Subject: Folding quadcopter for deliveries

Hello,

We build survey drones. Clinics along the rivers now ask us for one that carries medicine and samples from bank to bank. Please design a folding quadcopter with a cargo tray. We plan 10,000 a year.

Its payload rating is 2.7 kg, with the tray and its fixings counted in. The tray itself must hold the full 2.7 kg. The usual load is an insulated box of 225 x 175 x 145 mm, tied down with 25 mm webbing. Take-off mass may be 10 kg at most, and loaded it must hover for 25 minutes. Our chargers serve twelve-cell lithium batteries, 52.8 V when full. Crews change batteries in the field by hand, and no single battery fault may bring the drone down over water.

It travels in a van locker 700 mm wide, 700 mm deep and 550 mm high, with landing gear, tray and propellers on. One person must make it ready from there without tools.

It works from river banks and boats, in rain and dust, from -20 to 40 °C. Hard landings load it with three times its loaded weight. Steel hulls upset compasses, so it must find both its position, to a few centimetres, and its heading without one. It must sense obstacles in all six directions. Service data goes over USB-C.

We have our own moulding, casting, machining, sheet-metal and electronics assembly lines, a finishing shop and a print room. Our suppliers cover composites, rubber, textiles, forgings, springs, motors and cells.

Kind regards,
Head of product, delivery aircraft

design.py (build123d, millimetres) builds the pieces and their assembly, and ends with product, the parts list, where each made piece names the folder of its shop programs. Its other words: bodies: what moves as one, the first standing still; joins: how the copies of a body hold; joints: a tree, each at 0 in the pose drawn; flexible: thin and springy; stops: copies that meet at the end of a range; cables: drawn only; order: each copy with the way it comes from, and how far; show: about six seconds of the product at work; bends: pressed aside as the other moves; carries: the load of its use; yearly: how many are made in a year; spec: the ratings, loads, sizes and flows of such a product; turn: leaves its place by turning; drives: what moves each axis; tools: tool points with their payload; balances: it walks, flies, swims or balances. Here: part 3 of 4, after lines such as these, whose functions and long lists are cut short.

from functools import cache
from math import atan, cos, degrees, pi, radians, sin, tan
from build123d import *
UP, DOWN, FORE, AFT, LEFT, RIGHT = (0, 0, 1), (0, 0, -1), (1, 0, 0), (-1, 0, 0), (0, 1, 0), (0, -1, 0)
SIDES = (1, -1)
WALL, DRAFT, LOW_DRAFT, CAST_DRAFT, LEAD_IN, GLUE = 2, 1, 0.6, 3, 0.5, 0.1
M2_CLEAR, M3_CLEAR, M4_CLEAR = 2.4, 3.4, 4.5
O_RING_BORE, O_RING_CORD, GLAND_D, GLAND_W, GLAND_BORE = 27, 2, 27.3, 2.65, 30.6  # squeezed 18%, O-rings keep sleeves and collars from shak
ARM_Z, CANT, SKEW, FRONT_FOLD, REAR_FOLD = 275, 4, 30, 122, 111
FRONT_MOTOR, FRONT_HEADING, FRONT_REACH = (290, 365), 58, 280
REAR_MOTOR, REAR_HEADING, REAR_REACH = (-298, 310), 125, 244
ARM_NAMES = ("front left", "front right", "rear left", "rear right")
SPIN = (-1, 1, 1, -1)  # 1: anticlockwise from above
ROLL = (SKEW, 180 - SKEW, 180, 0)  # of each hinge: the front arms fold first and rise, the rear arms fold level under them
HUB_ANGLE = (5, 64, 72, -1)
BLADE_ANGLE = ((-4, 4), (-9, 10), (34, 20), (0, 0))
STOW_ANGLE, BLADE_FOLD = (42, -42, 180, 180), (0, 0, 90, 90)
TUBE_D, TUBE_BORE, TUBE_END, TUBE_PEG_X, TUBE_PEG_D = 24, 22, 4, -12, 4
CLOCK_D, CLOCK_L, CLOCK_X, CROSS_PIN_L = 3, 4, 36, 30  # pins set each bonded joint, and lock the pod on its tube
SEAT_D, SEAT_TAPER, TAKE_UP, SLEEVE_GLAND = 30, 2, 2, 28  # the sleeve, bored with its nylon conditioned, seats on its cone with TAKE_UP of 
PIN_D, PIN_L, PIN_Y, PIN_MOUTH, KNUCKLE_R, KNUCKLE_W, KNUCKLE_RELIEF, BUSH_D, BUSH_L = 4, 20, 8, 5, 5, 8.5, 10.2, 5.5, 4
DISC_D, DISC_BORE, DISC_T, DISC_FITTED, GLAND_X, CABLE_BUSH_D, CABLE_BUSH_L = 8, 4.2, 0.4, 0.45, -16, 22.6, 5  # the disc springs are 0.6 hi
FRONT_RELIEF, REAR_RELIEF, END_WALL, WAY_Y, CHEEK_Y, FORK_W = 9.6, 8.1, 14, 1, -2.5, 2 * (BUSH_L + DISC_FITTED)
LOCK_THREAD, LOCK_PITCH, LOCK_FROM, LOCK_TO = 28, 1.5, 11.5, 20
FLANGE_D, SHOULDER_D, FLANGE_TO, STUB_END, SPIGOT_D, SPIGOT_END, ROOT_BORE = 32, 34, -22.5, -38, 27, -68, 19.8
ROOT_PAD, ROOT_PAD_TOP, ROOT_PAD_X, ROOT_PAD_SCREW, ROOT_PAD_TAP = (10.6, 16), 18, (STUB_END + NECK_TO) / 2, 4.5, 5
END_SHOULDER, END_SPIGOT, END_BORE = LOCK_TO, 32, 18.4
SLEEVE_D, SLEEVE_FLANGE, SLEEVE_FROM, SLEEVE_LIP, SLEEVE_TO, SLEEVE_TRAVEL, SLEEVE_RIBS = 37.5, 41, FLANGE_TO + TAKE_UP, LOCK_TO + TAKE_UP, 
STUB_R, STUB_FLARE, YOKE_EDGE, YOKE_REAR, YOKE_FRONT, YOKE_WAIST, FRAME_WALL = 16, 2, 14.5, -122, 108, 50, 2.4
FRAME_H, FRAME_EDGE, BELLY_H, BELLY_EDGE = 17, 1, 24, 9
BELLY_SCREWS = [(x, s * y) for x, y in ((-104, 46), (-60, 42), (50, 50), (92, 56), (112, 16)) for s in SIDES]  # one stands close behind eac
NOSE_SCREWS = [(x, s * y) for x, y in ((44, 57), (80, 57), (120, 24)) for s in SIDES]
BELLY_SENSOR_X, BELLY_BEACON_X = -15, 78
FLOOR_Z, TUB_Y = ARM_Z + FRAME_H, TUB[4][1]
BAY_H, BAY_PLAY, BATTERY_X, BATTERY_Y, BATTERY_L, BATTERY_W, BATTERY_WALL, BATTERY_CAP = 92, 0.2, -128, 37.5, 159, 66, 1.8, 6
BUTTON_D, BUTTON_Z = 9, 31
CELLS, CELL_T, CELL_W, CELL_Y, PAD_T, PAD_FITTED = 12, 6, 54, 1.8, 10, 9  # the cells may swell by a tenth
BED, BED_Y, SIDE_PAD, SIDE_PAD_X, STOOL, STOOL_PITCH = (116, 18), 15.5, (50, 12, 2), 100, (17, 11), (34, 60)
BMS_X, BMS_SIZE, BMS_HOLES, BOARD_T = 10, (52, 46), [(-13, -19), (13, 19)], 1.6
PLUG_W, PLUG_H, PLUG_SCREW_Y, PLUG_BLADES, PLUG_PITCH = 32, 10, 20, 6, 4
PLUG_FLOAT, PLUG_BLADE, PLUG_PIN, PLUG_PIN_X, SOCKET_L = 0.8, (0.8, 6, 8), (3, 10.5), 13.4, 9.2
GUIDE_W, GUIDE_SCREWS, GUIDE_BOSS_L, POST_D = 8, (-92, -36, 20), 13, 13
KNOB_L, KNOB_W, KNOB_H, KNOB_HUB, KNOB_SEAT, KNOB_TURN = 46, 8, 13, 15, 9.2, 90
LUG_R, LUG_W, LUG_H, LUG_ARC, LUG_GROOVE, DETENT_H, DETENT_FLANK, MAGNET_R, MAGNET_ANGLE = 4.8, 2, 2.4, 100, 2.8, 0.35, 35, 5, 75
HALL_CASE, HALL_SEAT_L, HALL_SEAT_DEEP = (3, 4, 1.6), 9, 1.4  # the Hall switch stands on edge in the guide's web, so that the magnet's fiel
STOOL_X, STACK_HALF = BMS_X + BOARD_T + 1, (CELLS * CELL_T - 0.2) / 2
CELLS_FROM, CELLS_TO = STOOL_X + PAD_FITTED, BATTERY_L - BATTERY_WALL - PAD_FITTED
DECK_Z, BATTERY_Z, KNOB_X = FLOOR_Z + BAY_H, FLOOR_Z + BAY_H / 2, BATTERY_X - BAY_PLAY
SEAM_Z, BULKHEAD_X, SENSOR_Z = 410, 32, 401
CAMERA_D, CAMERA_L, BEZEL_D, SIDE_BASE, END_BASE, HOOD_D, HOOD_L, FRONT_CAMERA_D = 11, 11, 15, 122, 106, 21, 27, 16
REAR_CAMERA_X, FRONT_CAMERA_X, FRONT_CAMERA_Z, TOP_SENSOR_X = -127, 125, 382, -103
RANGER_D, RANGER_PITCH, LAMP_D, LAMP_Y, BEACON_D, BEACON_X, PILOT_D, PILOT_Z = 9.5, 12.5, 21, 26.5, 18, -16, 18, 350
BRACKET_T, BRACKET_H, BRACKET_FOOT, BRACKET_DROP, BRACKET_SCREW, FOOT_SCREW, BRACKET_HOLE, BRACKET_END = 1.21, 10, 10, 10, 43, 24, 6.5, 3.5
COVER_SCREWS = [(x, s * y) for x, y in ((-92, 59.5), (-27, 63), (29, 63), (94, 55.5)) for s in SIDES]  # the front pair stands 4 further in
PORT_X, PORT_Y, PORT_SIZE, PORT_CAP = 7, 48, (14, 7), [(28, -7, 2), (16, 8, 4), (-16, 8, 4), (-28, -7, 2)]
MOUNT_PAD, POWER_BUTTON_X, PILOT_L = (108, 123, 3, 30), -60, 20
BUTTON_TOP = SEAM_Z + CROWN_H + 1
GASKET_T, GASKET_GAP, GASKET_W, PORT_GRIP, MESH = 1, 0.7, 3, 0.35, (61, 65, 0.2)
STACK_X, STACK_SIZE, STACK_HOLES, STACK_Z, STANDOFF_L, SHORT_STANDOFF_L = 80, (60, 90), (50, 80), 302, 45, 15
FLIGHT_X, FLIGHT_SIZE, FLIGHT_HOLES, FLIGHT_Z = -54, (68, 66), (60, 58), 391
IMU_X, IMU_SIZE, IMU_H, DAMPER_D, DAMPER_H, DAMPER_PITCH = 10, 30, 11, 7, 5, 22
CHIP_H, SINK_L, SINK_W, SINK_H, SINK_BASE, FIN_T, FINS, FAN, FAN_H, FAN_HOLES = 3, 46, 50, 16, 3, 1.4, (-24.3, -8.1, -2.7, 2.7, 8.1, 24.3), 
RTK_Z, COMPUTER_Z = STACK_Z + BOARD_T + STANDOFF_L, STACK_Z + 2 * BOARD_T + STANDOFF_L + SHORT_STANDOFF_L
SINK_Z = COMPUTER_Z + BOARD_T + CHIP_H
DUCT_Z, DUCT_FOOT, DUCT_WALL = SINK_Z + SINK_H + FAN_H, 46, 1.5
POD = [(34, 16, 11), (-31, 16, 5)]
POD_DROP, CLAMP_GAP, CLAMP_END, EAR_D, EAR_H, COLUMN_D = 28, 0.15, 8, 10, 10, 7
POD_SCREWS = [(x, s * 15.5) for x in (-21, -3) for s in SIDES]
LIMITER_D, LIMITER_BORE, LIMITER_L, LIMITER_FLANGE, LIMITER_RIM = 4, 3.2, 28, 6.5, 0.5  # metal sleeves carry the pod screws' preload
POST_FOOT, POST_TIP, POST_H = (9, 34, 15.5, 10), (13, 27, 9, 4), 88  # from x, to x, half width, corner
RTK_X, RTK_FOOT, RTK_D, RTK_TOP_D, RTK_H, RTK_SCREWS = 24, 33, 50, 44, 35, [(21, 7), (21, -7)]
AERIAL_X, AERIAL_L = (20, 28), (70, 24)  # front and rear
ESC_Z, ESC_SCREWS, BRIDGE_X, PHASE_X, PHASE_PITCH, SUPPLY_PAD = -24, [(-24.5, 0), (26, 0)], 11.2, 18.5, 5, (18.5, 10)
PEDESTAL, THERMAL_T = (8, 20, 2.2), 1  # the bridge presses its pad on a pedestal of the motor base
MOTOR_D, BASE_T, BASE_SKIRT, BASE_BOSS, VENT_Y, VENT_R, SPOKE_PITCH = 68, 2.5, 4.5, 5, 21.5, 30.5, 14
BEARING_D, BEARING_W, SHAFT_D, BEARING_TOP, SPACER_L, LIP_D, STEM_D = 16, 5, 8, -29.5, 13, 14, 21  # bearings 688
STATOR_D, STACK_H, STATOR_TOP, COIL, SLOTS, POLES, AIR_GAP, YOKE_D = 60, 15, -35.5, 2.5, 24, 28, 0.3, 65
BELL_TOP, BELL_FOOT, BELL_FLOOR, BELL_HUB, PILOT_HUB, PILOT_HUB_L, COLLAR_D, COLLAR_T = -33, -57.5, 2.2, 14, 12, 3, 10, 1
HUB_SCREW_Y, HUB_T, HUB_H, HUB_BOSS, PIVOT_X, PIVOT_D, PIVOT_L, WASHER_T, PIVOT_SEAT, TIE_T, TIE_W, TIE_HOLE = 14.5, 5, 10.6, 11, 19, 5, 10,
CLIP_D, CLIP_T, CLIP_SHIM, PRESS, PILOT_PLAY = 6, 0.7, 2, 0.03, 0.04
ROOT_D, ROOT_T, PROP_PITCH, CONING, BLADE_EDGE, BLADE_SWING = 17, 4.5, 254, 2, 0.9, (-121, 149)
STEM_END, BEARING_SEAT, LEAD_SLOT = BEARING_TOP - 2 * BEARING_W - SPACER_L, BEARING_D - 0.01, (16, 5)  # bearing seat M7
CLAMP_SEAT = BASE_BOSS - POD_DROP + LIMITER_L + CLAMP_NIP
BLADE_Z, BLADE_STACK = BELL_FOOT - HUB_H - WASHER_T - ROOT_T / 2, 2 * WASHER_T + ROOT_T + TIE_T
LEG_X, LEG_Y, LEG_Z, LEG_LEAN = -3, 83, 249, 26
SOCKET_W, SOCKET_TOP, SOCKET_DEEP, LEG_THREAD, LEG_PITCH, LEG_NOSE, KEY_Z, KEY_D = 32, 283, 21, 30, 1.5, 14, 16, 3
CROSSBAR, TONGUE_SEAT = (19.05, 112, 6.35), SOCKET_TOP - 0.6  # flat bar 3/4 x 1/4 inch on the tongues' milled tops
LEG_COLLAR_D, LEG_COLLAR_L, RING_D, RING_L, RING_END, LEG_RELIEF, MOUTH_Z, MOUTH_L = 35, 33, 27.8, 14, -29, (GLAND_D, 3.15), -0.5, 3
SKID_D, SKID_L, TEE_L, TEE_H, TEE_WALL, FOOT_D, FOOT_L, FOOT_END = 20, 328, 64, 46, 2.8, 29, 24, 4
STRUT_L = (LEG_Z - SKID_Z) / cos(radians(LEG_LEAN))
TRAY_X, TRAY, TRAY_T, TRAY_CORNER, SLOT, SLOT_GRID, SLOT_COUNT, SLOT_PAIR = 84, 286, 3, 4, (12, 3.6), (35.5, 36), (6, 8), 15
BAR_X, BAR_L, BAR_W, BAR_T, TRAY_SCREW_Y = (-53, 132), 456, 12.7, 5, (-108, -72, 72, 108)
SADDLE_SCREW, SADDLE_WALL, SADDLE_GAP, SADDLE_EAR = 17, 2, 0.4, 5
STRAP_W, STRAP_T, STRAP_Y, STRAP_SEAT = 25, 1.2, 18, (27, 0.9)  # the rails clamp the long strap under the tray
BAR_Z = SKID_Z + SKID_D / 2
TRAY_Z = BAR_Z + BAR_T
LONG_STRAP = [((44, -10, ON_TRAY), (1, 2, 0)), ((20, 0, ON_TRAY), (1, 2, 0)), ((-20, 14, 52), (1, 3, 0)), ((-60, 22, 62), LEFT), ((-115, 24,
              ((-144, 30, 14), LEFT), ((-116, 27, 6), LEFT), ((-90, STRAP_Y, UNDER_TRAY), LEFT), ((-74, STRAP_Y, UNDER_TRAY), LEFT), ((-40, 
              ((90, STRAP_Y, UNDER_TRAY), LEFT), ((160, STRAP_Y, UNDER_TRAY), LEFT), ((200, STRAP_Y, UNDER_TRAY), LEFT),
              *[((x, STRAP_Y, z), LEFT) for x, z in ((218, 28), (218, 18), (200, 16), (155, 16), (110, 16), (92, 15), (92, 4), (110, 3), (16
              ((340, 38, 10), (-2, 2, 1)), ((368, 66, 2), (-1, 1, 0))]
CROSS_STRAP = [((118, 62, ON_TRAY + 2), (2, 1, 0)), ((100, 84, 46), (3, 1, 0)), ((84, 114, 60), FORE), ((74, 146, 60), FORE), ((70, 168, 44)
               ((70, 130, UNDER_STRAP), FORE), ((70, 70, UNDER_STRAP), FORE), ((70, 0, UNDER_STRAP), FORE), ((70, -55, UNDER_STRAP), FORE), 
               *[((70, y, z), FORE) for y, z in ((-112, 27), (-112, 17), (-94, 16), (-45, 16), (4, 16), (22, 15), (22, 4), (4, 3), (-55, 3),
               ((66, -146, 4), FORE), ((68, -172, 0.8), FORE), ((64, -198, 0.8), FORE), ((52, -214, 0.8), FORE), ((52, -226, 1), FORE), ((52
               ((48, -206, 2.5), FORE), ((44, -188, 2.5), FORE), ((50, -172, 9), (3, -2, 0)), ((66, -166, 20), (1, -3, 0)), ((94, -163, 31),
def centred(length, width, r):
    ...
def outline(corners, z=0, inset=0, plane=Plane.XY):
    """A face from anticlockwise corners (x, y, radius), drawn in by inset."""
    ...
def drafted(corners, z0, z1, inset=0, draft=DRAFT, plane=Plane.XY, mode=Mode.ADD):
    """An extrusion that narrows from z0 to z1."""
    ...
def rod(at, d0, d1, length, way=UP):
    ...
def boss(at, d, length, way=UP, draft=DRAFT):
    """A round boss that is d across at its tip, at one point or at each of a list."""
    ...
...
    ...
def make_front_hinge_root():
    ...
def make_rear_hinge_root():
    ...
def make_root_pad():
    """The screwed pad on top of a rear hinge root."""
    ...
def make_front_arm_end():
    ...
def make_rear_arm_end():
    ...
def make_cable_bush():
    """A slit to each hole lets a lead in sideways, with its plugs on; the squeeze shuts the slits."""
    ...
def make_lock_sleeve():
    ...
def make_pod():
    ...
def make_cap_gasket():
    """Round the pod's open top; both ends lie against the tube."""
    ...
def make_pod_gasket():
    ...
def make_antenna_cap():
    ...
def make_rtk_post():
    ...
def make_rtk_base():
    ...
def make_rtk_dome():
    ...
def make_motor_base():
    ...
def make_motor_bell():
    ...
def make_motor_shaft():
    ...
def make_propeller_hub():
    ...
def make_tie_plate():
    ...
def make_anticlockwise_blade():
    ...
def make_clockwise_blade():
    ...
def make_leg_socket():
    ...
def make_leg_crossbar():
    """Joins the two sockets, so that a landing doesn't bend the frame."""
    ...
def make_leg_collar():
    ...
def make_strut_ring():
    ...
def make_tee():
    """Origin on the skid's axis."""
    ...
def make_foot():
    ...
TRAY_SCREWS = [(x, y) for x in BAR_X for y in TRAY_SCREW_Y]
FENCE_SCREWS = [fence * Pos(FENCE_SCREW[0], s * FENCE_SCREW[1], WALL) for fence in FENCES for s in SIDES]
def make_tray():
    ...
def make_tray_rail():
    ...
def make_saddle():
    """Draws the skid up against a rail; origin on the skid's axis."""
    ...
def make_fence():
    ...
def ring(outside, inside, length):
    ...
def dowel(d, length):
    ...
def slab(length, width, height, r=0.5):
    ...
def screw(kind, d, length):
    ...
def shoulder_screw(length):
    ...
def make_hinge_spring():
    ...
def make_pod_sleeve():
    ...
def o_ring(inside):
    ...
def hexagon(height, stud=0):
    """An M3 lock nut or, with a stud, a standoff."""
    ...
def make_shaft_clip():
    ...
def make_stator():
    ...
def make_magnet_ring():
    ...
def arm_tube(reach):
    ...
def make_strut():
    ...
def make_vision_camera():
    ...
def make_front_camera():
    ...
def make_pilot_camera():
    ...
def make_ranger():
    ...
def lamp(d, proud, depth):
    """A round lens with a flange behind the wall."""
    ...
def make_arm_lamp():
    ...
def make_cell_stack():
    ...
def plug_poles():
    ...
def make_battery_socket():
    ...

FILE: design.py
def make_battery_plug():
    """Its insert floats in the flange; two pointed pins centre it before the blades meet the socket."""
    contact, (pin_d, pin_l) = centred(*PLUG_BLADE[:2], 0), PLUG_PIN
    with BuildPart() as plug:
        drafted(centred(2 * PLUG_SCREW_Y + 6, PLUG_H + 4, 2), -WALL, -WALL - 5, draft=0)
        drafted(centred(PLUG_W, PLUG_H, 1), -WALL, 2, draft=0)
        for pole in plug_poles():
            drafted(contact, 0, PLUG_BLADE[2] - 1, draft=0, plane=pole)
            drafted(contact, PLUG_BLADE[2] - 1, PLUG_BLADE[2], draft=15, plane=pole)
        for s in SIDES:
            boss((s * PLUG_PIN_X, 0, 0), pin_d, pin_l - 2, draft=0)
            add(rod((s * PLUG_PIN_X, 0, pin_l - 2), pin_d, 1, 2))
            bore((s * PLUG_SCREW_Y, 0, -WALL), 2, 5)
    return plug.part

def module(can, holes=()):
    """A bought board with its shield can, on the stack's hole pattern."""
    with BuildPart() as part:
        add(board(centred(*STACK_SIZE, 4), (grid(0, STACK_HOLES), 3.2)))
        drafted(centred(*can, 1), BOARD_T, BOARD_T + CHIP_H, draft=0)
        for x, y in holes:
            bore((x, y, 0), 3.2, BOARD_T + CHIP_H, UP)
    return part.part


def make_fan_frame():
    with BuildPart() as frame:
        extrude(outline(centred(FAN, FAN, 3)), amount=FAN_H)
        bore((0, 0, FAN_H), FAN - 2, FAN_H)
        with BuildSketch():
            Circle(9)
            Rectangle(FAN - 1, 2)
            Rectangle(2, FAN - 1)
        extrude(amount=1.5)
        boss((0, 0, 0), 8, 7, draft=0)
        for x, y in grid(0, (FAN_HOLES, FAN_HOLES)):
            bore((x, y, FAN_H), M3_CLEAR, FAN_H)
    return frame.part


def make_fan_rotor():
    with BuildPart() as rotor:
        turned([(8.1, 2), (18, 2), (18, FAN_H - 0.5), (0, FAN_H - 0.5), (0, 7), (8.1, 7)])
        with Locations((0, 0, 5.7)):
            with PolarLocations(12.7, 7):
                Box(10.4, 9, 0.7, rotation=(40, 0, 0))
    return rotor.part


def make_usb_socket():
    with BuildPart() as socket:
        drafted(centred(PORT_SIZE[0] + 4, PORT_SIZE[1] + 3, 2), 0, -8, draft=0)
        drafted(centred(8.4, 2.6, 1.2), 0, -6.2, draft=0, mode=Mode.SUBTRACT)  # USB-C mouth
    return socket.part


def strap(places):
    rows = [(Vector(point), Vector(across).normalized()) for point, across in places]
    for _ in range(2):  # round the corners off
        rows = [rows[0], *[tuple(p + (q - p) * t for p, q in zip(a, b)) for a, b in zip(rows, rows[1:]) for t in (0.25, 0.75)], rows[-1]]
    sections = []
    for (before, _), (point, across), (after, _) in zip([rows[0], *rows], rows, [*rows[1:], rows[-1]]):
        along = (after - before).normalized()
        sections.append(outline(centred(STRAP_W, STRAP_T, 0), plane=Plane(point, x_dir=across - along * across.dot(along), z_dir=along)))
    lengths = [Shell.make_loft([section.outer_wire() for section in sections[n:n + 13]]) for n in range(0, len(sections) - 1, 12)]
    with BuildPart() as webbing:
        add(Solid(Shell([sections[0], *[face for length in lengths for face in length.faces()], sections[-1]])))
    return webbing.part


def make_grommet():
    length, width = LEAD_SLOT
    slot = centred(width, length, width / 2 - 0.05)
    with BuildPart() as grommet:
        for z0, z1, inset in ((-0.6, 0, -0.6), (0, BASE_T, 0), (BASE_T, BASE_T + 0.6, -0.6)):
            drafted(slot, z0, z1, inset, 0)
        drafted(slot, -1, BASE_T + 1, 0.9, 0, mode=Mode.SUBTRACT)
    return grommet.part


def make_rtk_antenna():
    with BuildPart() as antenna:
        boss((0, 0, 0), RTK_D - 7, 1, draft=0)
        drafted(centred(27, 27, 4), 1, 7, draft=0)
        drafted(centred(20, 20, 3), 7, 12, draft=0)
    return antenna.part


# Cables. Board places are in each board's own coordinates

PACK_VOLTS, MOTOR_AMPS = 52.8, 19.5
BATTERY_PADS, ARM_PAD_X, ARM_PAD_Y, SIGNAL_PAD_Y, LINK_SOCKET, COMPUTER_SOCKET = [(-6, 39.2), (-6, 32)], (14, -14), (20, 15), 6, (-25.5, 0), (25.5, -24)
FLIGHT_SOCKETS = {"power": (29, 15), "computer": (29, -15), "inertial": (29, 0), "left": (14, 28), "right": (14, -28), "rear": (-28, 0), "lamps": (-28, 15), "switches": (-28, -15),
                  "left pack": (2, 28), "right pack": (2, -28)}
ESC_SIGNAL, ESC_LAMP, BULK, BULK_PITCH = (9.3, 4), (9.3, -4), (25.3, 7), 3.5
BMS_PADS = {"cell plus": (22.5, 0), "cell minus": (-14, 10), "pack plus": (22.5, -16), "pack minus": (22.5, 11)}
BMS_SOCKETS = {"taps": (4, -17.5), "heater": (-12, -11), "button": (-21.5, 15.5), "data": (12, 0)}
LANES, LEAD_D, SLIT = [(-5.3, -2), (-5.3, 2), (-2.7, -5), (-2.7, 4.7), (-2.3, 0)], (3, 3, 2, 1.2, 1.2), 0.1  # beside the hinge's knuckle
PACK_LEAD, BUS_LEAD = 3.6, 4.5  # silicone wire, 14 and 12 AWG; the arms' is 16 AWG
SLACK_TURNS, SLACK_SPREAD, BUSH_ROLL = 3, 3, 90  # coiled in the tube, the supply leads have over 50 of slack; folding takes 29
RED, BLACK, GREY, FLEX = "red rubber", "black rubber", "grey rubber", "#b5762a plastic"


def run(body, place, *stations):
    return [[body, list(spot(place, *point)), list(way(place, direction).normalized())] for point, direction in stations]


def fixed(*stations):
    return run("frame", Pos(), *stations)


def lead(d, finish, *runs):
    return {"d": d, "finish": finish, "through": [station for stations in runs for station in stations]}


def flight_socket(name, shift=0):
    x, y = FLIGHT_SOCKETS[name]
    x, y = (x + shift, y) if name in ("left", "right") else (x, y + shift)
    return fixed(((FLIGHT_X + x, y, FLIGHT_Z + BOARD_T), DOWN))


def computer_socket(x, y):
    return fixed(((x, y, COMPUTER_Z + BOARD_T), DOWN))


def arm_leads(k):
    """Supply pair, signal lead and aerial leads from the body to the pod; phase and lamp leads in the pod."""
    arm, pod, s, rear, top = f"{ARM_NAMES[k]} arm", PODS[k], SIDES[k % 2], k > 1, ESC_Z + BOARD_T
    pad_x = STACK_X + ARM_PAD_X[rear]

    def slack(lane):
        start, end, steps = END_SHOULDER + END_SPIGOT + 16, REACH[k] - 20, 4 * SLACK_TURNS
        twist, y, z = 360 * SLACK_TURNS + BUSH_ROLL + SPIN[k] * CANT - ROLL[k], LANES[lane][0] - SLACK_SPREAD, LANES[lane][1]
        coil = [HINGES[k] * Pos(X=start + (end - start) * n / steps) * Rot(X=twist * n / steps) for n in range(steps + 1)]
        return [station for place in coil for station in run(arm, place, ((0, y, z), ((end - start) / radians(twist), -z, y) if place in coil[1:-1] else FORE))]

    def through_arm(lane):
        track = s * (31, 27.5, 24, 20.5, 17.5)[lane]
        belly = fixed(((24, track, 261), AFT), ((-40, track, 261), AFT), ((-84, track - 4 * s, 270), (-1, 0.1 * s, 0.2))) if rear else []
        return [*belly, *run("frame", HINGES[k], *[((x, *LANES[lane]), FORE) for x in (SPIGOT_END - 4, SPIGOT_END + CABLE_BUSH_L, -END_WALL - 3)]),
                *run(arm, HINGES[k], *[((x, *LANES[lane]), FORE) for x in (END_WALL + 3, END_SHOULDER + END_SPIGOT)]), *slack(lane),
                *run(arm, pod * Rot(X=BUSH_ROLL), *[((x, *LANES[lane]), FORE) for x in (TUBE_END - CABLE_BUSH_L - 1, TUBE_END)])]

    def from_module(z, y):
        drop = fixed(((54, s * y, z), DOWN), ((43, s * y, z - 22), DOWN), ((43, s * y, FLOOR_Z - 6), DOWN))
        return drop if rear else [*drop, *fixed(((70, s * 28, ARM_Z - 2), (3, s, 0)), ((100, s * 50, ARM_Z - 2), (1, 2 * s, 0)))]

    leads = [lead(LEAD_D[lane], colour, fixed(((pad_x, s * y, STACK_Z), DOWN), ((pad_x, s * y, FLOOR_Z - 3), DOWN)), through_arm(lane),
                  run(arm, pod, ((SUPPLY_PAD[0], side * SUPPLY_PAD[1], top), DOWN))) for lane, (colour, y, side) in enumerate(zip((RED, BLACK), ARM_PAD_Y, SIDES))]
    leads.append(lead(LEAD_D[2], GREY, fixed(((pad_x, s * SIGNAL_PAD_Y, STACK_Z), DOWN), ((pad_x, s * SIGNAL_PAD_Y, FLOOR_Z - 3), DOWN)), through_arm(2),
                      run(arm, pod, ((ESC_SIGNAL[0] + 1.5, ESC_SIGNAL[1], top + 8), DOWN), ((*ESC_SIGNAL, top), DOWN))))
    aerial = (AERIAL_X[rear], 0, (POST_H, RTK_FOOT)[rear] - WALL - AERIAL_L[rear])
    leads.append(lead(LEAD_D[3], BLACK, from_module(COMPUTER_Z, 14 - 2 * rear), through_arm(3), run(arm, pod, (aerial, UP))))
    if rear:
        leads.append(lead(LEAD_D[4], BLACK, from_module(RTK_Z, 10), through_arm(4), run(arm, pod, ((RTK_X, 0, RTK_FOOT - 8), UP), ((RTK_X, 0, RTK_FOOT + WALL + 3), UP))))
    leads += [lead(LEAD_D[0], BLACK, run(arm, pod, ((PHASE_X, y, ESC_Z), DOWN), ((PHASE_X, y, STATOR_TOP), DOWN))) for y in (-PHASE_PITCH, 0, PHASE_PITCH)]
    return [*leads, lead(1.2, GREY, run(arm, pod, ((POD[0][0] - 0.5, 0, -0.8), AFT), ((POD[0][0] - 12, 0, -0.8), AFT), ((*ESC_LAMP, top), DOWN)))]


def sensor_leads():
    def back(place, depth):
        return run("frame", place, ((0, 0, -depth), DOWN), ((0, 0, -max(depth, CAMERA_L) - 2), DOWN))

    def past_bracket(place):
        return run("frame", place, *[((BRACKET_END + 1, 0, -CAMERA_L - z), DOWN) for z in (0, 2)])

    def over_bracket(place):
        return run("frame", place, ((0, RANGER_D / 2, -6), (0, 1, -1)), ((0, BRACKET_H / 2 + 1.6, -CAMERA_L - 2), DOWN))

    def along_deck(y, x=-40):
        return [*fixed(((x, y, 398), FORE), ((36, y, 398), FORE)), *computer_socket(60, y * 0.8)]

    def from_belly(y, x):
        return [*fixed(((x, 2 * y, 265.5), FORE), ((46.5, y, FLOOR_Z - 4), UP), ((46.5, y, COMPUTER_Z - 18), UP), ((53, y, COMPUTER_Z), UP))]

    leads = []
    for k, place in enumerate(CAMERAS[:10]):
        (x, y, _), s = place.position, 1 if place.position.Y > 0 else -1
        track = s * (37 if x < TOP_SENSOR_X - 1 else 35)
        start = back(place, CAMERA_L) if k in (6, 7) else past_bracket(place)
        under = fixed(((-98, track + s * 10, 393), (1, -s, 0)), ((-84, track, 396), FORE))
        leads.append(lead(0.8, FLEX, start, computer_socket(min(x + 12, 96), s * 38) if x > 0 else along_deck(s * 39) if x > -100 else under + along_deck(track)))
    leads.append(lead(0.8, FLEX, run("frame", PILOT_VIEW, ((0, 0, -PILOT_L), DOWN)), fixed(((104, 0, COMPUTER_Z), UP))))
    for k, (name, s) in enumerate(zip(("left", "right"), SIDES)):
        leads.append(lead(1, GREY, over_bracket(RANGERS[k]), fixed(((-24, s * 31, 402), AFT)), flight_socket(name, 2)))
        leads.append(lead(1.2, BLACK, fixed(((PORT_X - 9, s * PORT_Y, SEAM_Z - 2), AFT), ((-28, s * 29, 406), AFT)), flight_socket(name, -2)))
        leads.append(lead(1, RED, fixed(((TOP_SENSOR_X + LAMP_D / 2 + 1, s * LAMP_Y, SEAM_Z + 1), FORE), ((-84, s * 20, 407), (0, -s, -0.4))), flight_socket("lamps", 2 * s)))
        leads.append(lead(1, RED, fixed(((BELLY_SENSOR_X + s * LAMP_Y, -LAMP_D / 2 - 1, 255), RIGHT), ((BELLY_SENSOR_X + s * LAMP_Y + 8, -16.5 + s, 256.5), FORE)), from_belly(-6 + s, 34)))
    leads += [
        lead(0.8, FLEX, past_bracket(CAMERAS[10]), from_belly(1, 0)[1:]),
        lead(0.8, FLEX, past_bracket(CAMERAS[11]), fixed(((-58, 1, 272), FORE), ((28, 3, 274), FORE)), from_belly(3, 0)[1:]),
        lead(1, GREY, over_bracket(RANGERS[5]), fixed(((-6, -2, 270), FORE), ((28, -2, 272), FORE)), from_belly(-2, 0)[1:]),
        lead(1, GREY, back(RANGERS[3], 8), computer_socket(108, 6)),
        lead(1, RED, fixed(((BELLY_BEACON_X, 0, ARM_Z - BELLY_H + 5), UP)), from_belly(-0.5, 0)[1:]),
        lead(1, GREY, over_bracket(RANGERS[2] * Pos(Z=-0.5)), fixed(((-111.5, -1, 402), DOWN), ((-96, -2, 392.5), FORE), ((-89.5, -2, 397), (1, 0, 2))), flight_socket("rear", -2)),
        lead(1, GREY, fixed(((TOP_SENSOR_X + RANGER_D / 2 + 0.5, 2, SEAM_Z), FORE)), flight_socket("rear", 2)),
        lead(1, RED, fixed(((BEACON_X - BEACON_D / 2 - 1, 0, SEAM_Z + 4), AFT), ((-66, 14, 406), AFT)), flight_socket("lamps")),
        lead(1, GREY, fixed(((POWER_BUTTON_X, 0, BUTTON_TOP - 6), DOWN), ((-73, -8, 402), (-1, -0.6, 0))), flight_socket("switches", 1)),
        lead(1, GREY, fixed(*[((HALL[0] + x, HALL_LEAD[1] - 0.4, HALL[2]), FORE) for x in (1.5, 10)], ((*HALL_LEAD, BATTERY_Z + 10), UP), ((*HALL_LEAD, DECK_Z - 4), UP), ((*HALL_LEAD, DECK_Z + 2), UP), ((-95, -8, 392), (1, -1, 0)), ((-88, -14, 397.5), (2, -1, 1))), flight_socket("switches", -1)),
        lead(0.8, FLEX, fixed(((IMU_X - IMU_SIZE / 2, 0, 399), AFT)), flight_socket("inertial")),
        lead(2, GREY, fixed(((STACK_X + LINK_SOCKET[0], 0, STACK_Z + BOARD_T), UP), ((40, 5, 332), UP), ((41, 14, 380), UP), ((24, 21, 400), AFT), ((-12, 19, 403), AFT)), flight_socket("power")),
        lead(2, GREY, fixed(((52.5, -22, COMPUTER_Z + BOARD_T), UP), ((24, -21, 400), AFT), ((-12, -19, 403), AFT)), flight_socket("computer")),
        lead(2, GREY, fixed(((106, 24, RTK_Z + BOARD_T), UP), ((106, 24, COMPUTER_Z), UP))),
        lead(2, RED, fixed(((STACK_X + COMPUTER_SOCKET[0], COMPUTER_SOCKET[1], STACK_Z + BOARD_T), UP), ((112, -24, RTK_Z), UP), ((107, -24, COMPUTER_Z), UP))),
        lead(1.2, RED, fixed(((STACK_X + FAN / 2, -8, SINK_Z + SINK_H + 2), FORE)), computer_socket(108, -8)),
    ]
    return leads


def battery_leads(k):
    """Cells, taps, heater and button to the protection board, the board to the socket, and the body's plug to the power board and the flight board."""
    name, pack, s, leads = ("left", "right")[k], BATTERIES[k], SIDES[k], []
    body, channel, reach, front = f"{name} battery", CELL_Y - CELL_W / 2 - 2.2, (CELLS_FROM - BMS_X - BOARD_T, 0, 0), BATTERY_L - 5.8
    for colour, pole, side, (x, y) in zip((RED, BLACK), ("plus", "minus"), SIDES, BATTERY_PADS):
        cell, out = (spot(BMS_PLACE, *BMS_PADS[f"{end} {pole}"], 0) for end in ("cell", "pack"))
        z = -17 * side
        leads.append(lead(PACK_LEAD, colour, run(body, pack, (cell, FORE), (cell + reach, FORE))))
        leads.append(lead(PACK_LEAD, colour, run(body, pack, (out, (1, -1, 0)), ((23, channel, (out.Z + z) / 2), (6, 0, (z - out.Z) / 4)), ((40, channel, z), FORE), ((142, channel, z), FORE),
                                                 ((front, -19, z), LEFT), ((front, -8, -side * PLUG_H / 2), (0, 0, side)))))
        leads.append(lead(BUS_LEAD, colour, fixed((spot(PLUGS[k], 8 * side * s, 0, -WALL - 5), FORE), ((57, s * (BATTERY_Y + 8.5 * side), BATTERY_Z), FORE),
                                                  *[((STACK_X + x, s * y, z), DOWN) for z in (BATTERY_Z - 18, STACK_Z + BOARD_T)])))
    for socket in (spot(BMS_PLACE, *BMS_SOCKETS[which], 0) for which in ("taps", "heater")):
        leads.append(lead(1, GREY, run(body, pack, (socket, FORE), (socket + reach, FORE))))
    button = run(body, pack, ((WALL + 1.5, 0, BUTTON_Z - BUTTON_D / 2 - 1), DOWN), ((WALL + 1.5, 12, 17), LEFT), (spot(BMS_PLACE, *BMS_SOCKETS["button"], BOARD_T), FORE))
    data = run(body, pack, (spot(BMS_PLACE, *BMS_SOCKETS["data"], 0), FORE), ((17, -19, -9), (0, -2, -1)), ((26, channel, -12), FORE), ((145, channel, -12), FORE),
               ((front, -21, -6), (0, 1, 2)), ((front, -PLUG_W / 2, -3), LEFT))
    link = fixed((spot(PLUGS[k], 0, 0, -WALL - 5), FORE), ((46, s * 37, 345), UP), ((42, s * 26, 380), UP), ((24, s * 24, 400), AFT), ((-40, s * 23, 402), AFT))
    return [*leads, lead(1.6, GREY, button), lead(1.4, GREY, data), lead(1.4, GREY, link, flight_socket(f"{name} pack"))]


def each(places, *more):
    """Every place, moved on by each of more."""
    return [place * further for place in places for further in more]


def placed(points, z, turn=Rot()):
    return [Pos(x, y, z) * turn for x, y in points]


def copies(places, piece):
    return [place * piece for place in places]


OVER, ALONG = Rot(X=180), Rot(Y=90)
CLOCK_PINS = [pod * Pos(CLOCK_X - reach, 0, -TUBE_D / 2) * OVER for pod, reach in zip(PODS, REACH)] + each(LEGS, Pos(RING_D / 2 - 0.3, 0, RING_END + RING_L / 2) * ALONG)
BLADE_SEATS = each(ROTORS, *placed([(PIVOT_X, 0), (-PIVOT_X, 0)], BELL_FOOT - HUB_H, OVER))

if __name__ == "__main__":
    stack, fan = grid(STACK_X, STACK_HOLES), grid(STACK_X, (FAN_HOLES, FAN_HOLES))
    guide = [(x, 0) for x in GUIDE_SCREWS]
    assembly = Compound(children=[
        Location() * make_centre_frame(),  # Centre frame-1
        Location() * make_belly_shell(),  # Belly shell-1
        Location() * make_body_shell(),  # Body shell-1
        Pos(Z=SEAM_Z) * make_top_cover(),  # Top cover-1
        Pos(Z=SEAM_Z) * make_cover_gasket(),  # Cover gasket-1
        UNDER_GRILLE * make_grille_mesh(),  # Grille mesh-1
        Pos(Z=BATTERY_Z) * Rot(X=90) * make_battery_guide(),  # Battery guide-1
        *copies(PORTS, make_port_cap()),  # Port cap
        *copies(each(PORTS, Pos(Z=-WALL)), make_usb_socket()),  # USB socket
        *copies(INTAKES, make_intake_mesh()),  # Intake mesh
        *copies(each(INTAKES, Pos(Z=MESH[2])), make_air_filter()),  # Air filter
        *copies(placed(BELLY_SCREWS, ARM_Z - WALL, OVER), screw("tapping", 2.9, 13)),  # Belly screw
        *copies(placed(NOSE_SCREWS, FLOOR_Z + WALL), screw("tapping", 2.9, 9.5)),  # Nose screw
        *copies(placed(guide, FLOOR_Z - FRAME_WALL, OVER) + placed(guide, DECK_Z + WALL), screw("tapping", 2.9, 13)),  # Guide screw
        *copies(placed(COVER_SCREWS, SEAM_Z), screw("tapping", 2.2, 9.5)),  # Cover screw
        KNOB * make_retainer(),  # Retainer-1
        KNOB * ring(5, 4, -8),  # Retainer insert-1
        KNOB * shoulder_screw(PIVOT_L),  # Retainer screw-1
        KNOB * Pos(Z=KNOB_SEAT) * ring(10, 5.3, PIVOT_L - KNOB_SEAT),  # Retainer spring washer-1
        KNOB * Rot(Z=MAGNET_ANGLE) * Pos(X=MAGNET_R) * dowel(3, 2),  # Retainer magnet-1
        Pos(HALL) * Pos(Z=-HALL_CASE[2] / 2) * slab(*HALL_CASE),  # Hall switch-1
        *copies(BAR_CAMERAS, make_vision_camera()),  # Vision camera
        *copies(each(BAR_CAMERAS, Pos(Z=-CAMERA_L - BRACKET_T) * OVER), screw("pan", 2, 5)),  # Camera screw
        *copies(CAMERAS[6:8], make_front_camera()),  # Front camera
        *copies(SIDE_VIEWS, make_side_camera_bracket()),  # Side camera bracket
        *copies([REAR_VIEW, TOP_VIEW, BELLY_VIEW], make_end_camera_bracket()),  # End camera bracket
        *copies(FOOT_SCREWS + WEB_SCREWS, screw("tapping", 2.2, 6.5)),  # Bracket screw
        *copies(RANGERS, make_ranger()),  # Infrared ranger
        PILOT_VIEW * make_pilot_camera(),  # Pilot camera-1
        *copies(LAMPS[:2] + each(LAMPS[2:], Pos(Z=1)), lamp(LAMP_D, 0, 3)),  # Fill lamp
        *copies(BEACONS, lamp(BEACON_D, 8, WALL)),  # Beacon
        *copies([Pos(POWER_BUTTON_X, 0, BUTTON_TOP), *each(BATTERIES, facing((-1, 0, BUTTON_Z), AFT, LEFT))], lamp(BUTTON_D, 0, 3)),  # Push button
        *copies(PLUGS, make_battery_plug()),  # Battery plug
        *copies(each(PLUGS, Pos(X=PLUG_SCREW_Y), Pos(X=-PLUG_SCREW_Y)), screw("pan", 2, 6)),  # Plug screw
        *copies(placed(stack, STACK_Z), ring(4, 3, -6)),  # Stack insert
        Pos(STACK_X, 0, STACK_Z) * make_power_board(),  # Power board-1
        *copies(placed(stack, STACK_Z + BOARD_T), hexagon(STANDOFF_L, 6)),  # Standoff
        *copies(placed(stack, RTK_Z + BOARD_T), hexagon(SHORT_STANDOFF_L, 6)),  # Short standoff
        Pos(STACK_X, 0, RTK_Z) * module((34, 44)),  # RTK receiver-1
        Pos(STACK_X, 0, COMPUTER_Z) * module((SINK_L, SINK_W), grid(0, (FAN_HOLES, FAN_HOLES))),  # Vision computer-1
        *copies(placed(stack, COMPUTER_Z + BOARD_T), screw("button", 3, 8)),  # Stack screw
        Pos(STACK_X, 0, SINK_Z) * make_heat_sink(),  # Heat sink-1
        *copies(placed(fan, COMPUTER_Z, OVER), screw("button", 3, 10)),  # Sink screw
        Pos(STACK_X, 0, SINK_Z + SINK_H) * make_fan_frame(),  # Fan frame-1
        Pos(STACK_X, 0, SINK_Z + SINK_H) * make_fan_rotor(),  # Fan rotor-1
        Location() * make_fan_duct(),  # Fan duct-1
        *copies(placed(fan, DUCT_Z + DUCT_WALL), screw("button", 3, 16)),  # Fan screw
        Pos(FLIGHT_X, 0, FLIGHT_Z) * make_flight_board(),  # Flight board-1
        *copies(placed(grid(FLIGHT_X, FLIGHT_HOLES), FLIGHT_Z + BOARD_T), screw("tapping", 2.2, 6.5)),  # Flight board screw
        *copies(placed(grid(IMU_X, (DAMPER_PITCH, DAMPER_PITCH)), DECK_Z + WALL), dowel(DAMPER_D, DAMPER_H)),  # Damper
        Pos(IMU_X, 0, DECK_Z + WALL + DAMPER_H) * slab(IMU_SIZE, IMU_SIZE, IMU_H, 3),  # Inertial unit-1
        *copies(BATTERIES, make_battery_case()),  # Battery case
        *copies(BATTERIES, make_battery_cap()),  # Battery cap
        *copies(BATTERIES, make_cell_stack()),  # Cell stack
        *copies(each(BATTERIES, *[facing((x, CELL_Y, 0), FORE, LEFT) for x in (BATTERY_L - BATTERY_WALL - PAD_T, STOOL_X)]), make_cell_pad()),  # Cell pad
        *copies(each(BATTERIES, *[Rot(X=turn) * Pos((CELLS_FROM + CELLS_TO) / 2, s * BED_Y, STACK_HALF) for turn in (0, 180) for s in SIDES]), make_cell_bed()),  # Cell bed
        *copies(each(BATTERIES, *[facing((SIDE_PAD_X, CELL_Y + s * CELL_W / 2, 0), (0, s, 0), FORE) for s in SIDES]), make_cell_side_pad()),  # Cell side pad
        *copies(each(BATTERIES, facing((BATTERY_L, 0, 0), FORE, LEFT)), make_battery_socket()),  # Battery socket
        *copies(each(BATTERIES, BMS_PLACE), make_battery_board()),  # Battery board
        *copies(each(each(BATTERIES, BMS_PLACE), *placed(BMS_HOLES, 0, OVER)), screw("tapping", 2.2, 6.5)),  # Battery board screw
        *copies(HINGES[:2], make_front_hinge_root()),  # Front hinge root
        *copies(HINGES[2:], make_rear_hinge_root()),  # Rear hinge root
        *copies(ROOT_SCREWS, screw("button", 3, 8)),  # Root screw
        *copies(STUBS[2:], make_root_pad()),  # Root pad
        *copies(each(STUBS[2:], *placed(ROOT_PAD_SCREWS, ROOT_PAD_TOP)), screw("pan", 2, 6)),  # Root pad screw
        *copies(HINGES[:2], make_front_arm_end()),  # Front arm end
        *copies(HINGES[2:], make_rear_arm_end()),  # Rear arm end
        *copies(each(HINGES, Pos(0, PIN_Y, -PIN_L / 2)), dowel(PIN_D, PIN_L)),  # Hinge pin
        *copies(each(HINGES, Pos(Y=PIN_Y), Pos(Y=PIN_Y) * OVER), ring(BUSH_D, PIN_D + 0.04, BUSH_L)),  # Hinge bush
        *copies(each(HINGES, Pos(0, PIN_Y, BUSH_L), Pos(0, PIN_Y, -BUSH_L) * OVER), make_hinge_spring()),  # Hinge spring
        *copies(each(HINGES, Pos(X=GLAND_X - GLAND_W / 2) * ALONG), o_ring(SLEEVE_GLAND)),  # Sleeve O-ring
        *copies(each(HINGES, Pos(X=SPIGOT_END)) + each(PODS, Pos(X=TUBE_END - CABLE_BUSH_L) * Rot(X=BUSH_ROLL)), make_cable_bush()),  # Cable bush
        *copies(STUBS, make_lock_sleeve()),  # Lock sleeve
        *copies(PODS[:2], arm_tube(FRONT_REACH)),  # Front arm tube
        *copies(PODS[2:], arm_tube(REAR_REACH)),  # Rear arm tube
        *copies(CLOCK_PINS, ring(CLOCK_D, CLOCK_D - 1.2, -CLOCK_L)),  # Clocking pin
        *copies(each(PODS, Pos(TUBE_PEG_X, CROSS_PIN_L / 2) * Rot(X=90)), dowel(KEY_D, CROSS_PIN_L)),  # Pod pin
        *copies(PODS, make_pod()),  # Pod
        *copies(each(PODS, Pos(Z=-POD_DROP)), make_pod_gasket()),  # Pod gasket
        *copies(each(PODS, Pos(Z=-CLAMP_GAP)), make_cap_gasket()),  # Cap gasket
        *copies(PODS[:2], make_antenna_cap()),  # Antenna cap
        *copies(PODS[2:], make_rtk_post()),  # RTK post
        *copies(each(PODS, *placed(POD_SCREWS, CLAMP_SEAT)), make_pod_sleeve()),  # Pod sleeve
        *copies(each(PODS, *placed(POD_SCREWS, CLAMP_SEAT + LIMITER_RIM)), screw("cap", 3, 35)),  # Pod screw
        *copies(PODS[:2], make_arm_lamp()),  # Front arm lamp
        *copies(PODS[2:], make_arm_lamp()),  # Rear arm lamp
        *copies(each(PODS[:2], Pos(AERIAL_X[0], 0, POST_H - WALL) * OVER), slab(BOARD_T, 10, AERIAL_L[0])),  # Front link antenna
        *copies(each(PODS[2:], Pos(AERIAL_X[1], 0, RTK_FOOT - WALL) * OVER), slab(BOARD_T, 10, AERIAL_L[1])),  # Rear link antenna
        *copies(each(PODS[2:], Pos(RTK_X, 0, RTK_FOOT)), make_rtk_base()),  # RTK base
        *copies(each(PODS[2:], *placed(RTK_SCREWS, RTK_FOOT + WALL)), screw("tapping", 2.2, 6.5)),  # RTK screw
        *copies(each(PODS[2:], Pos(RTK_X, 0, RTK_FOOT + WALL + 3)), make_rtk_antenna()),  # RTK antenna
        *copies(each(PODS[2:], Pos(RTK_X, 0, RTK_FOOT)), make_rtk_dome()),  # RTK dome
        *copies(each(PODS, Pos(Z=ESC_Z)), make_motor_board()),  # Motor board

        *copies(each(PODS, Pos(BRIDGE_X, 0, PEDESTAL[2] - POD_DROP)), slab(*PEDESTAL[:2], THERMAL_T)),  # Thermal pad
        *copies(each(PODS, *placed(ESC_SCREWS, ESC_Z + BOARD_T)), screw("pan", 2, 6)),  # Motor board screw
        *copies(PODS, make_motor_base()),  # Motor base
        *copies(each(PODS, Pos(PHASE_X, 0, -POD_DROP - BASE_T)), make_grommet()),  # Grommet
        *copies(PODS, make_stator()),  # Stator
        *copies(each(PODS, Pos(Z=BEARING_TOP - BEARING_W), Pos(Z=STEM_END)), ring(BEARING_D, 11, BEARING_W)),  # Bearing outer ring
        *copies(each(PODS, Pos(Z=BEARING_TOP - BEARING_W), Pos(Z=STEM_END)), ring(10.6, SHAFT_D, BEARING_W)),  # Bearing inner ring
        *copies(each(PODS, Pos(Z=STEM_END + BEARING_W)), ring(BEARING_D - 0.1, LIP_D, SPACER_L)),  # Bearing spacer
        *copies(each(PODS, Pos(Z=STEM_END + BEARING_W)), ring(COLLAR_D, SHAFT_D + 0.1, SPACER_L)),  # Inner bearing spacer
        *copies(ROTORS, make_motor_bell()),  # Motor bell
        *copies(ROTORS, make_magnet_ring()),  # Magnet ring
        *copies(ROTORS, make_motor_shaft()),  # Motor shaft
        *copies(each(PODS, Pos(Z=BEARING_TOP)), ring(COLLAR_D, SHAFT_D + 0.1, CLIP_SHIM)),  # Shaft shim
        *copies(each(PODS, Pos(Z=BEARING_TOP + CLIP_SHIM)), make_shaft_clip()),  # Shaft clip
        *copies(each(ROTORS, Pos(Z=BELL_FOOT)), make_propeller_hub()),  # Propeller hub
        *copies(each(ROTORS, *placed([(0, HUB_SCREW_Y), (0, -HUB_SCREW_Y)], BELL_FOOT - HUB_T, OVER)), screw("cap", 3, 10)),  # Hub screw
        *copies(PIVOTS[2:6], make_anticlockwise_blade()),  # Anticlockwise blade
        *copies(PIVOTS[:2] + PIVOTS[6:], make_clockwise_blade()),  # Clockwise blade
        *copies(each(BLADE_SEATS, Pos(), Pos(Z=WASHER_T + ROOT_T)), ring(10, 5.3, WASHER_T)),  # Blade washer
        *copies(each(ROTORS, Pos(Z=BLADE_Z - ROOT_T / 2 - WASHER_T - TIE_T)), make_tie_plate()),  # Tie plate
        *copies(each(BLADE_SEATS, Pos(Z=BLADE_STACK)), ring(10, 5.3, PIVOT_L - BLADE_STACK)),  # Blade spring washer
        *copies(each(BLADE_SEATS, Pos(Z=-PIVOT_SEAT)), shoulder_screw(PIVOT_L + PIVOT_SEAT)),  # Blade screw
        *copies(LEGS, make_leg_socket()),  # Leg socket
        Pos(LEG_X, 0, TONGUE_SEAT) * make_leg_crossbar(),  # Leg crossbar-1
        *copies(SOCKET_SCREWS, screw("sunk", 4, 20)),  # Socket screw
        *copies(each(LEGS, Pos(-15, 0, KEY_Z) * ALONG), dowel(KEY_D, 30)),  # Socket pin
        *copies(each(LEGS, Pos(Z=-O_RING_CORD)), o_ring(O_RING_BORE)),  # Collar O-ring
        *copies(LEGS, make_leg_collar()),  # Leg collar
        *copies(each(LEGS, Pos(Z=RING_END)), make_strut_ring()),  # Strut ring
        *copies(LEGS, make_strut()),  # Strut
        *copies(each(LEGS, Pos(Z=-STRUT_L)), make_tee()),  # Tee
        *copies(each(LEGS, Pos(-SKID_L / 2, 0, -STRUT_L) * ALONG), ring(SKID_D, SKID_D - 2, SKID_L)),  # Skid
        *copies(each(LEGS, *[Pos(s * (SKID_L / 2 + FOOT_END), 0, -STRUT_L) * Rot(Y=s * 90) for s in SIDES]), make_foot()),  # Foot
        Pos(TRAY_X, 0, TRAY_Z) * make_tray(),  # Tray-1
        *copies([Pos(x, 0, BAR_Z) for x in BAR_X], make_tray_rail()),  # Tray rail
        *copies(placed(TRAY_SCREWS, TRAY_Z + TRAY_T), screw("button", 3, 8)),  # Tray screw
        *copies(SADDLES, make_saddle()),  # Saddle
        *copies(each(SADDLES, *placed([(0, SADDLE_SCREW), (0, -SADDLE_SCREW)], SKID_D / 2 - SADDLE_GAP - SADDLE_EAR, OVER)), screw("cap", 3, 10)),  # Saddle screw
        *copies(FENCES, make_fence()),  # Fence
        *copies(FENCE_SCREWS, screw("button", 3, 10)),  # Fence screw
        *copies(each(FENCE_SCREWS[2:], Pos(Z=-WALL - TRAY_T) * OVER), hexagon(4)),  # Fence nut
        Location() * strap(LONG_STRAP),  # Long strap-1
        Location() * strap(CROSS_STRAP),  # Cross strap-1
    ])


# The product

def of(name, k=0, per=1):
    """The names of the k-th set of per copies of a piece."""
    return [f"{name}-{k * per + n + 1}" for n in range(per)]


def one(name, k=0):
    return f"{name}-{k + 1}"


def fore_or_aft(k, front, rear):
    return one((front, rear)[k // 2], k % 2)


def tube(k):
    return fore_or_aft(k, "Front arm tube", "Rear arm tube")


def root(k):
    return fore_or_aft(k, "Front hinge root", "Rear hinge root")


def knuckle(k):
    return fore_or_aft(k, "Front arm end", "Rear arm end")


def cap(k):
    return fore_or_aft(k, "Antenna cap", "RTK post")


def arm_lamp(k):
    return fore_or_aft(k, "Front arm lamp", "Rear arm lamp")


def aerial(k):
    return fore_or_aft(k, "Front link antenna", "Rear link antenna")


def blades(k):
    return of("Anticlockwise blade" if SPIN[k] > 0 else "Clockwise blade", k // 2, 2)


def thread(d, pitch, start, end, male=False):
    return {"male": male, "d": d, "pitch": pitch, "from": list(start), "to": list(end)}


def made(material, finish, *names, **more):
    return {name: {"folder": name.lower().replace(" ", "_"), "material": material, "finish": finish, **more} for name in names}


def bought(what, finish, material, grams, **more):
    return {"bought": what, "finish": finish, "material": material, "grams": grams, **more}


def standard(what, *names, finish="blackened steel"):
    return {name: {"bought": what, "finish": finish} for name in names}


def put(names, direction=None, travel=40, place=Pos(), **more):
    step = {"put": [names] if isinstance(names, str) else names, **more}
    return {**step, "from": list(way(place, direction)), "travel": travel} if direction else step


def group(name, *steps):
    return {"group": name, "steps": list(steps)}


def arm_steps(k):
    name, pod, hinge = ARM_NAMES[k], PODS[k], HINGES[k]
    outer, inner, washers = of("Bearing outer ring", k, 2), of("Bearing inner ring", k, 2), of("Blade washer", k, 4)
    pad = [put(one("Root pad", k - 2), UP), put(of("Root pad screw", k - 2, 2), UP)] if k > 1 else []
    rtk = [put(names, UP, 40, pod) for names in (one("RTK base", k - 2), of("RTK screw", k - 2, 2), one("RTK antenna", k - 2), one("RTK dome", k - 2))] if k > 1 else []
    return [
        group(f"{name} bell", put(one("Motor bell", k)), put(one("Motor shaft", k), UP, 40, pod), put(one("Magnet ring", k), UP, 30, pod)),
        group(f"{name} motor", put(one("Motor base", k)), put(one("Grommet", k), UP, 10, pod), put([outer[0], inner[0]], DOWN, 25, pod), put(one("Bearing spacer", k), DOWN, 20, pod),
              put(one("Inner bearing spacer", k), DOWN, 20, pod),  # as the shaft is pressed in, it carries the force from ring to ring and on to the anvil, past the balls
              put([outer[1], inner[1]], DOWN, 15, pod), put(one("Stator", k), DOWN, 25, pod), put(f"@{name} bell", DOWN, 35, pod), put(one("Shaft shim", k), UP, 15, pod),
              put(one("Shaft clip", k), path=[list(way(pod, (-9, 0, 0))), list(way(pod, (0, 0, 15)))]), put(one("Thermal pad", k), UP, 15, pod),
              put(one("Motor board", k), UP, 15, pod), put(of("Motor board screw", k, 2), UP, 15, pod),
              *[put(one(piece, k), UP, 35, pod) for piece in ("Pod gasket", "Pod", "Cap gasket")]),
        group(f"{name} cap", put(cap(k)), put(aerial(k), DOWN, POST_H, pod), *rtk),
        group(f"{name} arm", put(knuckle(k)), *[put(of(piece, k, 2)[n], side, 20, hinge) for piece in ("Hinge bush", "Hinge spring") for n, side in enumerate((UP, DOWN))],
              put(root(k), AFT, 20, hinge), put(one("Hinge pin", k), UP, 30, hinge), put(one("Sleeve O-ring", k), FORE, 80, hinge), put(tube(k), FORE, 40, hinge),
              put(one("Clocking pin", k), DOWN, 10, pod), put(one("Lock sleeve", k), FORE, REACH[k] + 40, hinge), put(one("Pod pin", k), LEFT, 40, pod),
              put(one("Cable bush", k), AFT, 15, hinge), put(one("Cable bush", k + 4), FORE, 15, hinge), put(f"@{name} motor", DOWN, 30, pod), put(f"@{name} cap", UP, 30, pod),
              put(of("Pod sleeve", k, 4), UP, 50, pod), put(of("Pod screw", k, 4), UP, 50, pod), put(arm_lamp(k), FORE, 25, pod), *pad),
        put(f"@{name} arm", FORE, 40, hinge),
        *[put(one("Root screw", n), UP, 12, ROOT_SCREWS[n]) for n in (2 * k, 2 * k + 1)],
    ], [put(names, DOWN, 25, pod) for names in (one("Propeller hub", k), of("Hub screw", k, 2), washers[::2], blades(k), washers[1::2], one("Tie plate", k),
                                                of("Blade spring washer", k, 2), of("Blade screw", k, 2))]


def leg_steps(k):
    leg, feet = LEGS[k], of("Foot", k, 2)
    return [group(f"skid {k + 1}", put(one("Tee", k)), put(one("Skid", k), FORE, SKID_L, leg), put(feet[0], FORE, 30, leg), put(feet[1], AFT, 30, leg)),
            group(f"leg {k + 1}", put(one("Strut", k)), put(one("Strut ring", k), UP, 60, leg), put(one("Clocking pin", k + 4), FORE, 10, leg),
                  put(one("Leg collar", k), DOWN, STRUT_L, leg), put(f"@skid {k + 1}", DOWN, 50, leg)), put(f"@leg {k + 1}", DOWN, 45, leg)]


def camera_bar(k, bracket):
    """A stereo pair is screwed to its bracket and calibrated on the bench."""
    view = BAR_CAMERAS[2 * k]
    return group(f"camera bar {k + 1}", put(bracket), put(of("Vision camera", k, 2), UP, 10, view), put(of("Camera screw", k, 2), DOWN, 10, view))


def battery_steps(k):
    pads = of("Cell pad", k, 2)
    return [group(f"battery cap {k + 1}", put(one("Battery cap", k)), put(one("Push button", k + 1), FORE), put(one("Battery board", k), FORE), put(of("Battery board screw", k, 2), FORE)),
            group(f"cells {k + 1}", put(one("Cell stack", k)), *[put(of("Cell bed", 2 * k + n, 2), side, 20, BATTERIES[k]) for n, side in enumerate((UP, DOWN))],
                  *[put(one("Cell side pad", 2 * k + n), side, 20, BATTERIES[k]) for n, side in enumerate((LEFT, RIGHT))]),
            group(f"battery {k + 1}", put(one("Battery case", k)), *[put(names, AFT, BATTERY_L) for names in (one("Battery socket", k), pads[0], f"@cells {k + 1}", pads[1], f"@battery cap {k + 1}")]),
            put(f"@battery {k + 1}", AFT, BATTERY_L + 20)]


def arm_bodies(k):
    name = ARM_NAMES[k]
    rtk = [*[one(piece, k - 2) for piece in ("RTK base", "RTK antenna", "RTK dome")], *of("RTK screw", k - 2, 2)] if k > 1 else []
    arm = {"Hinge bush": 2, "Pod": 1, "Pod screw": 4, "Motor board": 1, "Thermal pad": 1, "Motor board screw": 2, "Motor base": 1, "Grommet": 1, "Stator": 1, "Bearing outer ring": 2, "Bearing spacer": 1,
           "Clocking pin": 1, "Pod pin": 1, "Pod sleeve": 4, "Pod gasket": 1, "Cap gasket": 1}
    rotor = {"Motor bell": 1, "Magnet ring": 1, "Motor shaft": 1, "Bearing inner ring": 2, "Inner bearing spacer": 1, "Shaft shim": 1, "Shaft clip": 1, "Propeller hub": 1, "Hub screw": 2, "Blade washer": 4,
             "Tie plate": 1, "Blade spring washer": 2, "Blade screw": 2}
    return {f"{name} arm": [knuckle(k), tube(k), cap(k), arm_lamp(k), aerial(k), one("Cable bush", k + 4), *rtk, *[copy for piece, per in arm.items() for copy in of(piece, k, per)]],
            f"{name} sleeve": of("Lock sleeve", k), f"{name} rotor": [copy for piece, per in rotor.items() for copy in of(piece, k, per)],
            **{f"{name} blade {n + 1}": [blades(k)[n]] for n in range(2)}}


def joint(name, kind, on, moves, place, axis, **more):
    return {"name": name, "type": kind, "on": on, "moves": moves, "at": list(spot(place)), "axis": list(way(place, axis)), **more}


def stowed(k):
    """The blades set for folding, and the sleeve off the joint."""
    name = ARM_NAMES[k]
    return {f"{name} rotor": SPIN[k] * (STOW_ANGLE[k] - BLADE_FOLD[k] - HUB_ANGLE[k]), f"{name} blade 1": BLADE_FOLD[k] - BLADE_ANGLE[k][0], f"{name} blade 2": -BLADE_FOLD[k] - BLADE_ANGLE[k][1],
            f"{name} sleeve": 360 * SLEEVE_TRAVEL / LOCK_PITCH}


def folded(arms):
    return {f"{ARM_NAMES[k]} fold": FOLD[k] for k in arms}


def arm_joints(k):
    name, arm, rotor = ARM_NAMES[k], f"{ARM_NAMES[k]} arm", f"{ARM_NAMES[k]} rotor"
    return [joint(f"{name} fold", "hinge", "frame", arm, HINGES[k] * Pos(Y=PIN_Y), UP, range=[0, FOLD[k]], after=stowed(k), holds_by=[one("Lock sleeve", k), root(k)]),
            # The sleeve leaves its thread after four turns and slides the rest; the disc springs then steady the arm
            joint(f"{name} sleeve", "screw", arm, f"{name} sleeve", HINGES[k], FORE, pitch=LOCK_PITCH, range=[0, stowed(k)[f"{name} sleeve"]], comes_out=True),
            joint(rotor, "hinge", arm, rotor, PODS[k] * Pos(Z=STATOR_TOP - STACK_H / 2), (0, 0, SPIN[k])),
            *[joint(f"{name} blade {n + 1}", "hinge", rotor, f"{name} blade {n + 1}", PIVOTS[2 * k + n], UP, range=sorted(SPIN[k] * end - BLADE_ANGLE[k][n] for end in BLADE_SWING),
                    holds_by=[one("Blade washer", 4 * k + 2 * n + 1), blades(k)[n]]) for n in range(2)]]


def arm_joins(k):
    rtk = [[one("RTK antenna", k - 2), one("RTK base", k - 2), "glue"], [one("RTK dome", k - 2), one("RTK base", k - 2), "weld"]] if k > 1 else []
    return [[one("Hinge pin", k), root(k), "press"], *[[bush, knuckle(k), "press"] for bush in of("Hinge bush", k, 2)], [tube(k), knuckle(k), "glue"],
            [one("Cable bush", k), root(k), "press"], [one("Cable bush", k + 4), tube(k), "press"], [one("Clocking pin", k), knuckle(k), "press"], [one("Pod pin", k), tube(k), "press"],
            [one("Pod gasket", k), one("Motor base", k), "glue"], [one("Cap gasket", k), one("Pod", k), "glue"],
            [one("Thermal pad", k), one("Motor base", k), "glue"], [aerial(k), cap(k), "glue"], [arm_lamp(k), one("Pod", k), "glue"], *rtk,
            [one("Grommet", k), one("Motor base", k), "snap"], [one("Stator", k), one("Motor base", k), "glue"], [one("Magnet ring", k), one("Motor bell", k), "glue"], [one("Motor shaft", k), one("Motor bell", k), "press"],
            *[[copy, one("Motor base", k), "press"] for copy in of("Bearing outer ring", k, 2)], *[[copy, one("Motor shaft", k), "press"] for copy in of("Bearing inner ring", k, 2)]]  # light fits, with retaining compound


def side_joins(k):
    """Those of one leg, one battery and one side of the top cover."""
    return [[one("Socket pin", k), one("Leg socket", k), "press"], [one("Strut ring", k), one("Strut", k), "glue"], [one("Strut", k), one("Tee", k), "glue"],
            [one("Clocking pin", k + 4), one("Strut ring", k), "press"],
            [one("Skid", k), one("Tee", k), "glue"], *[[foot, one("Skid", k), "press"] for foot in of("Foot", k, 2)], *[[one("Saddle", n), one("Skid", k), "clamp"] for n in (k, k + 2)],
            [one("Battery cap", k), one("Battery case", k), "weld"], [one("Battery socket", k), one("Battery case", k), "glue"], [one("Push button", k + 1), one("Battery cap", k), "glue"],
            *[[pad, one("Cell stack", k), "glue"] for pad in of("Cell pad", k, 2) + of("Cell bed", k, 4) + of("Cell side pad", k, 2)], [one("Cell pad", 2 * k), one("Battery case", k), "glue"],
            [one("USB socket", k), "Top cover-1", "glue"], [one("Intake mesh", k), "Top cover-1", "glue"], [one("Air filter", k), one("Intake mesh", k), "glue"], [one("Air filter", k), "Top cover-1", "glue"]]


NYLON, SHELL_GREY, DARK, METAL_GREY, CARBON = "PA6-GF30", "#4b4c4e plastic", "#2a2b2d plastic", "#4b4c4e paint", "#48484a plastic"
MOTOR_KIT = "frameless outrunner motor 6015, 24 slots, 28 poles, 130 KV, 53 V, 25 A"
FAN_UNIT = "axial fan 40 x 40 x 10 with brushless motor, 5 V 0.6 W, 11 m3/h"
SHOULDER_THREAD = [thread(4, 0.7, (0, 0, -2), (0, 0, -8), True)]
WAVE_WASHER = bought("wave spring washer 5.3 x 10, free height 1.5, 70 N/mm", "steel", "stainless spring steel", 0.1)
SENSOR_HOSTS = {"Infrared ranger": ["Body shell-1"] * 4 + ["Top cover-1", "Belly shell-1"],
                "Fill lamp": ["Top cover-1"] * 2 + ["Belly shell-1"] * 2, "Beacon": ["Top cover-1", "Belly shell-1"], "Pilot camera": ["Body shell-1"], "Push button": ["Top cover-1"],
                "Front camera": ["Body shell-1"] * 2, "Hall switch": ["Battery guide-1"], "Retainer magnet": ["Retainer-1"], "Damper": ["Body shell-1"] * 4}
ARM_STEPS, PROPELLER_STEPS = zip(*map(arm_steps, ARMS))
STOWED = {name: value for k in ARMS for name, value in stowed(k).items()}
SPREAD = {f"{name} blade {n}": -angle for name, angles in zip(ARM_NAMES, BLADE_ANGLE) for n, angle in enumerate(angles, 1)}

product = {
    "name": "Folding delivery quadcopter with cargo tray",
    "yearly": 10000,
    "balances": True,
    "pieces": {
        **made(NYLON, SHELL_GREY, "Centre frame", "Belly shell", "Battery guide", "Retainer", "Root pad"),
        **made(NYLON, "#38393b plastic", "Pod", "Antenna cap", "RTK post", "Strut ring", "Tee"),
        **made(NYLON, DARK, "Saddle", "Fence"),
        **made(NYLON, "#53585b plastic", "Anticlockwise blade", "Clockwise blade"),
        **made(NYLON, "#38393b plastic", "Lock sleeve", threads=[thread(LOCK_THREAD, LOCK_PITCH, (LOCK_FROM + TAKE_UP + LEAD_IN, 0, 0), (LOCK_TO, 0, 0))]),
        **made(NYLON, DARK, "Leg collar", threads=[thread(LEG_THREAD, LEG_PITCH, (0, 0, MOUTH_Z - MOUTH_L), (0, 0, -LEG_NOSE - 1))]),
        **made("PC", SHELL_GREY, "Body shell"),
        **made("PC", "#74787b plastic", "Top cover"),
        **made("PC", DARK, "Fan duct"),
        **made("PC V0", "#262423 plastic", "Battery case", "Battery cap"),
        **made("ASA", "#424447 plastic", "RTK base", "RTK dome"),
        **made("silicone", "#707477 rubber", "Port cap", "Cable bush"),
        **made("rubber EPDM", BLACK, "Foot"),
        **made("foam", "black foam", "Air filter", "Cell pad", "Cell bed", "Cell side pad", "Cover gasket", "Pod gasket", "Cap gasket"),  # the filter is open-cell, the others closed-cell
        **made("fabric", "black fabric", "Grille mesh", "Intake mesh"),
        **made("aluminium 5052-H32", "black anodised", "Side camera bracket", "End camera bracket", "Tie plate"),
        **made("aluminium 6063-T6", "black anodised", "Heat sink"),
        **made("aluminium 6061-T6", "black anodised", "Tray rail", "Leg crossbar"),
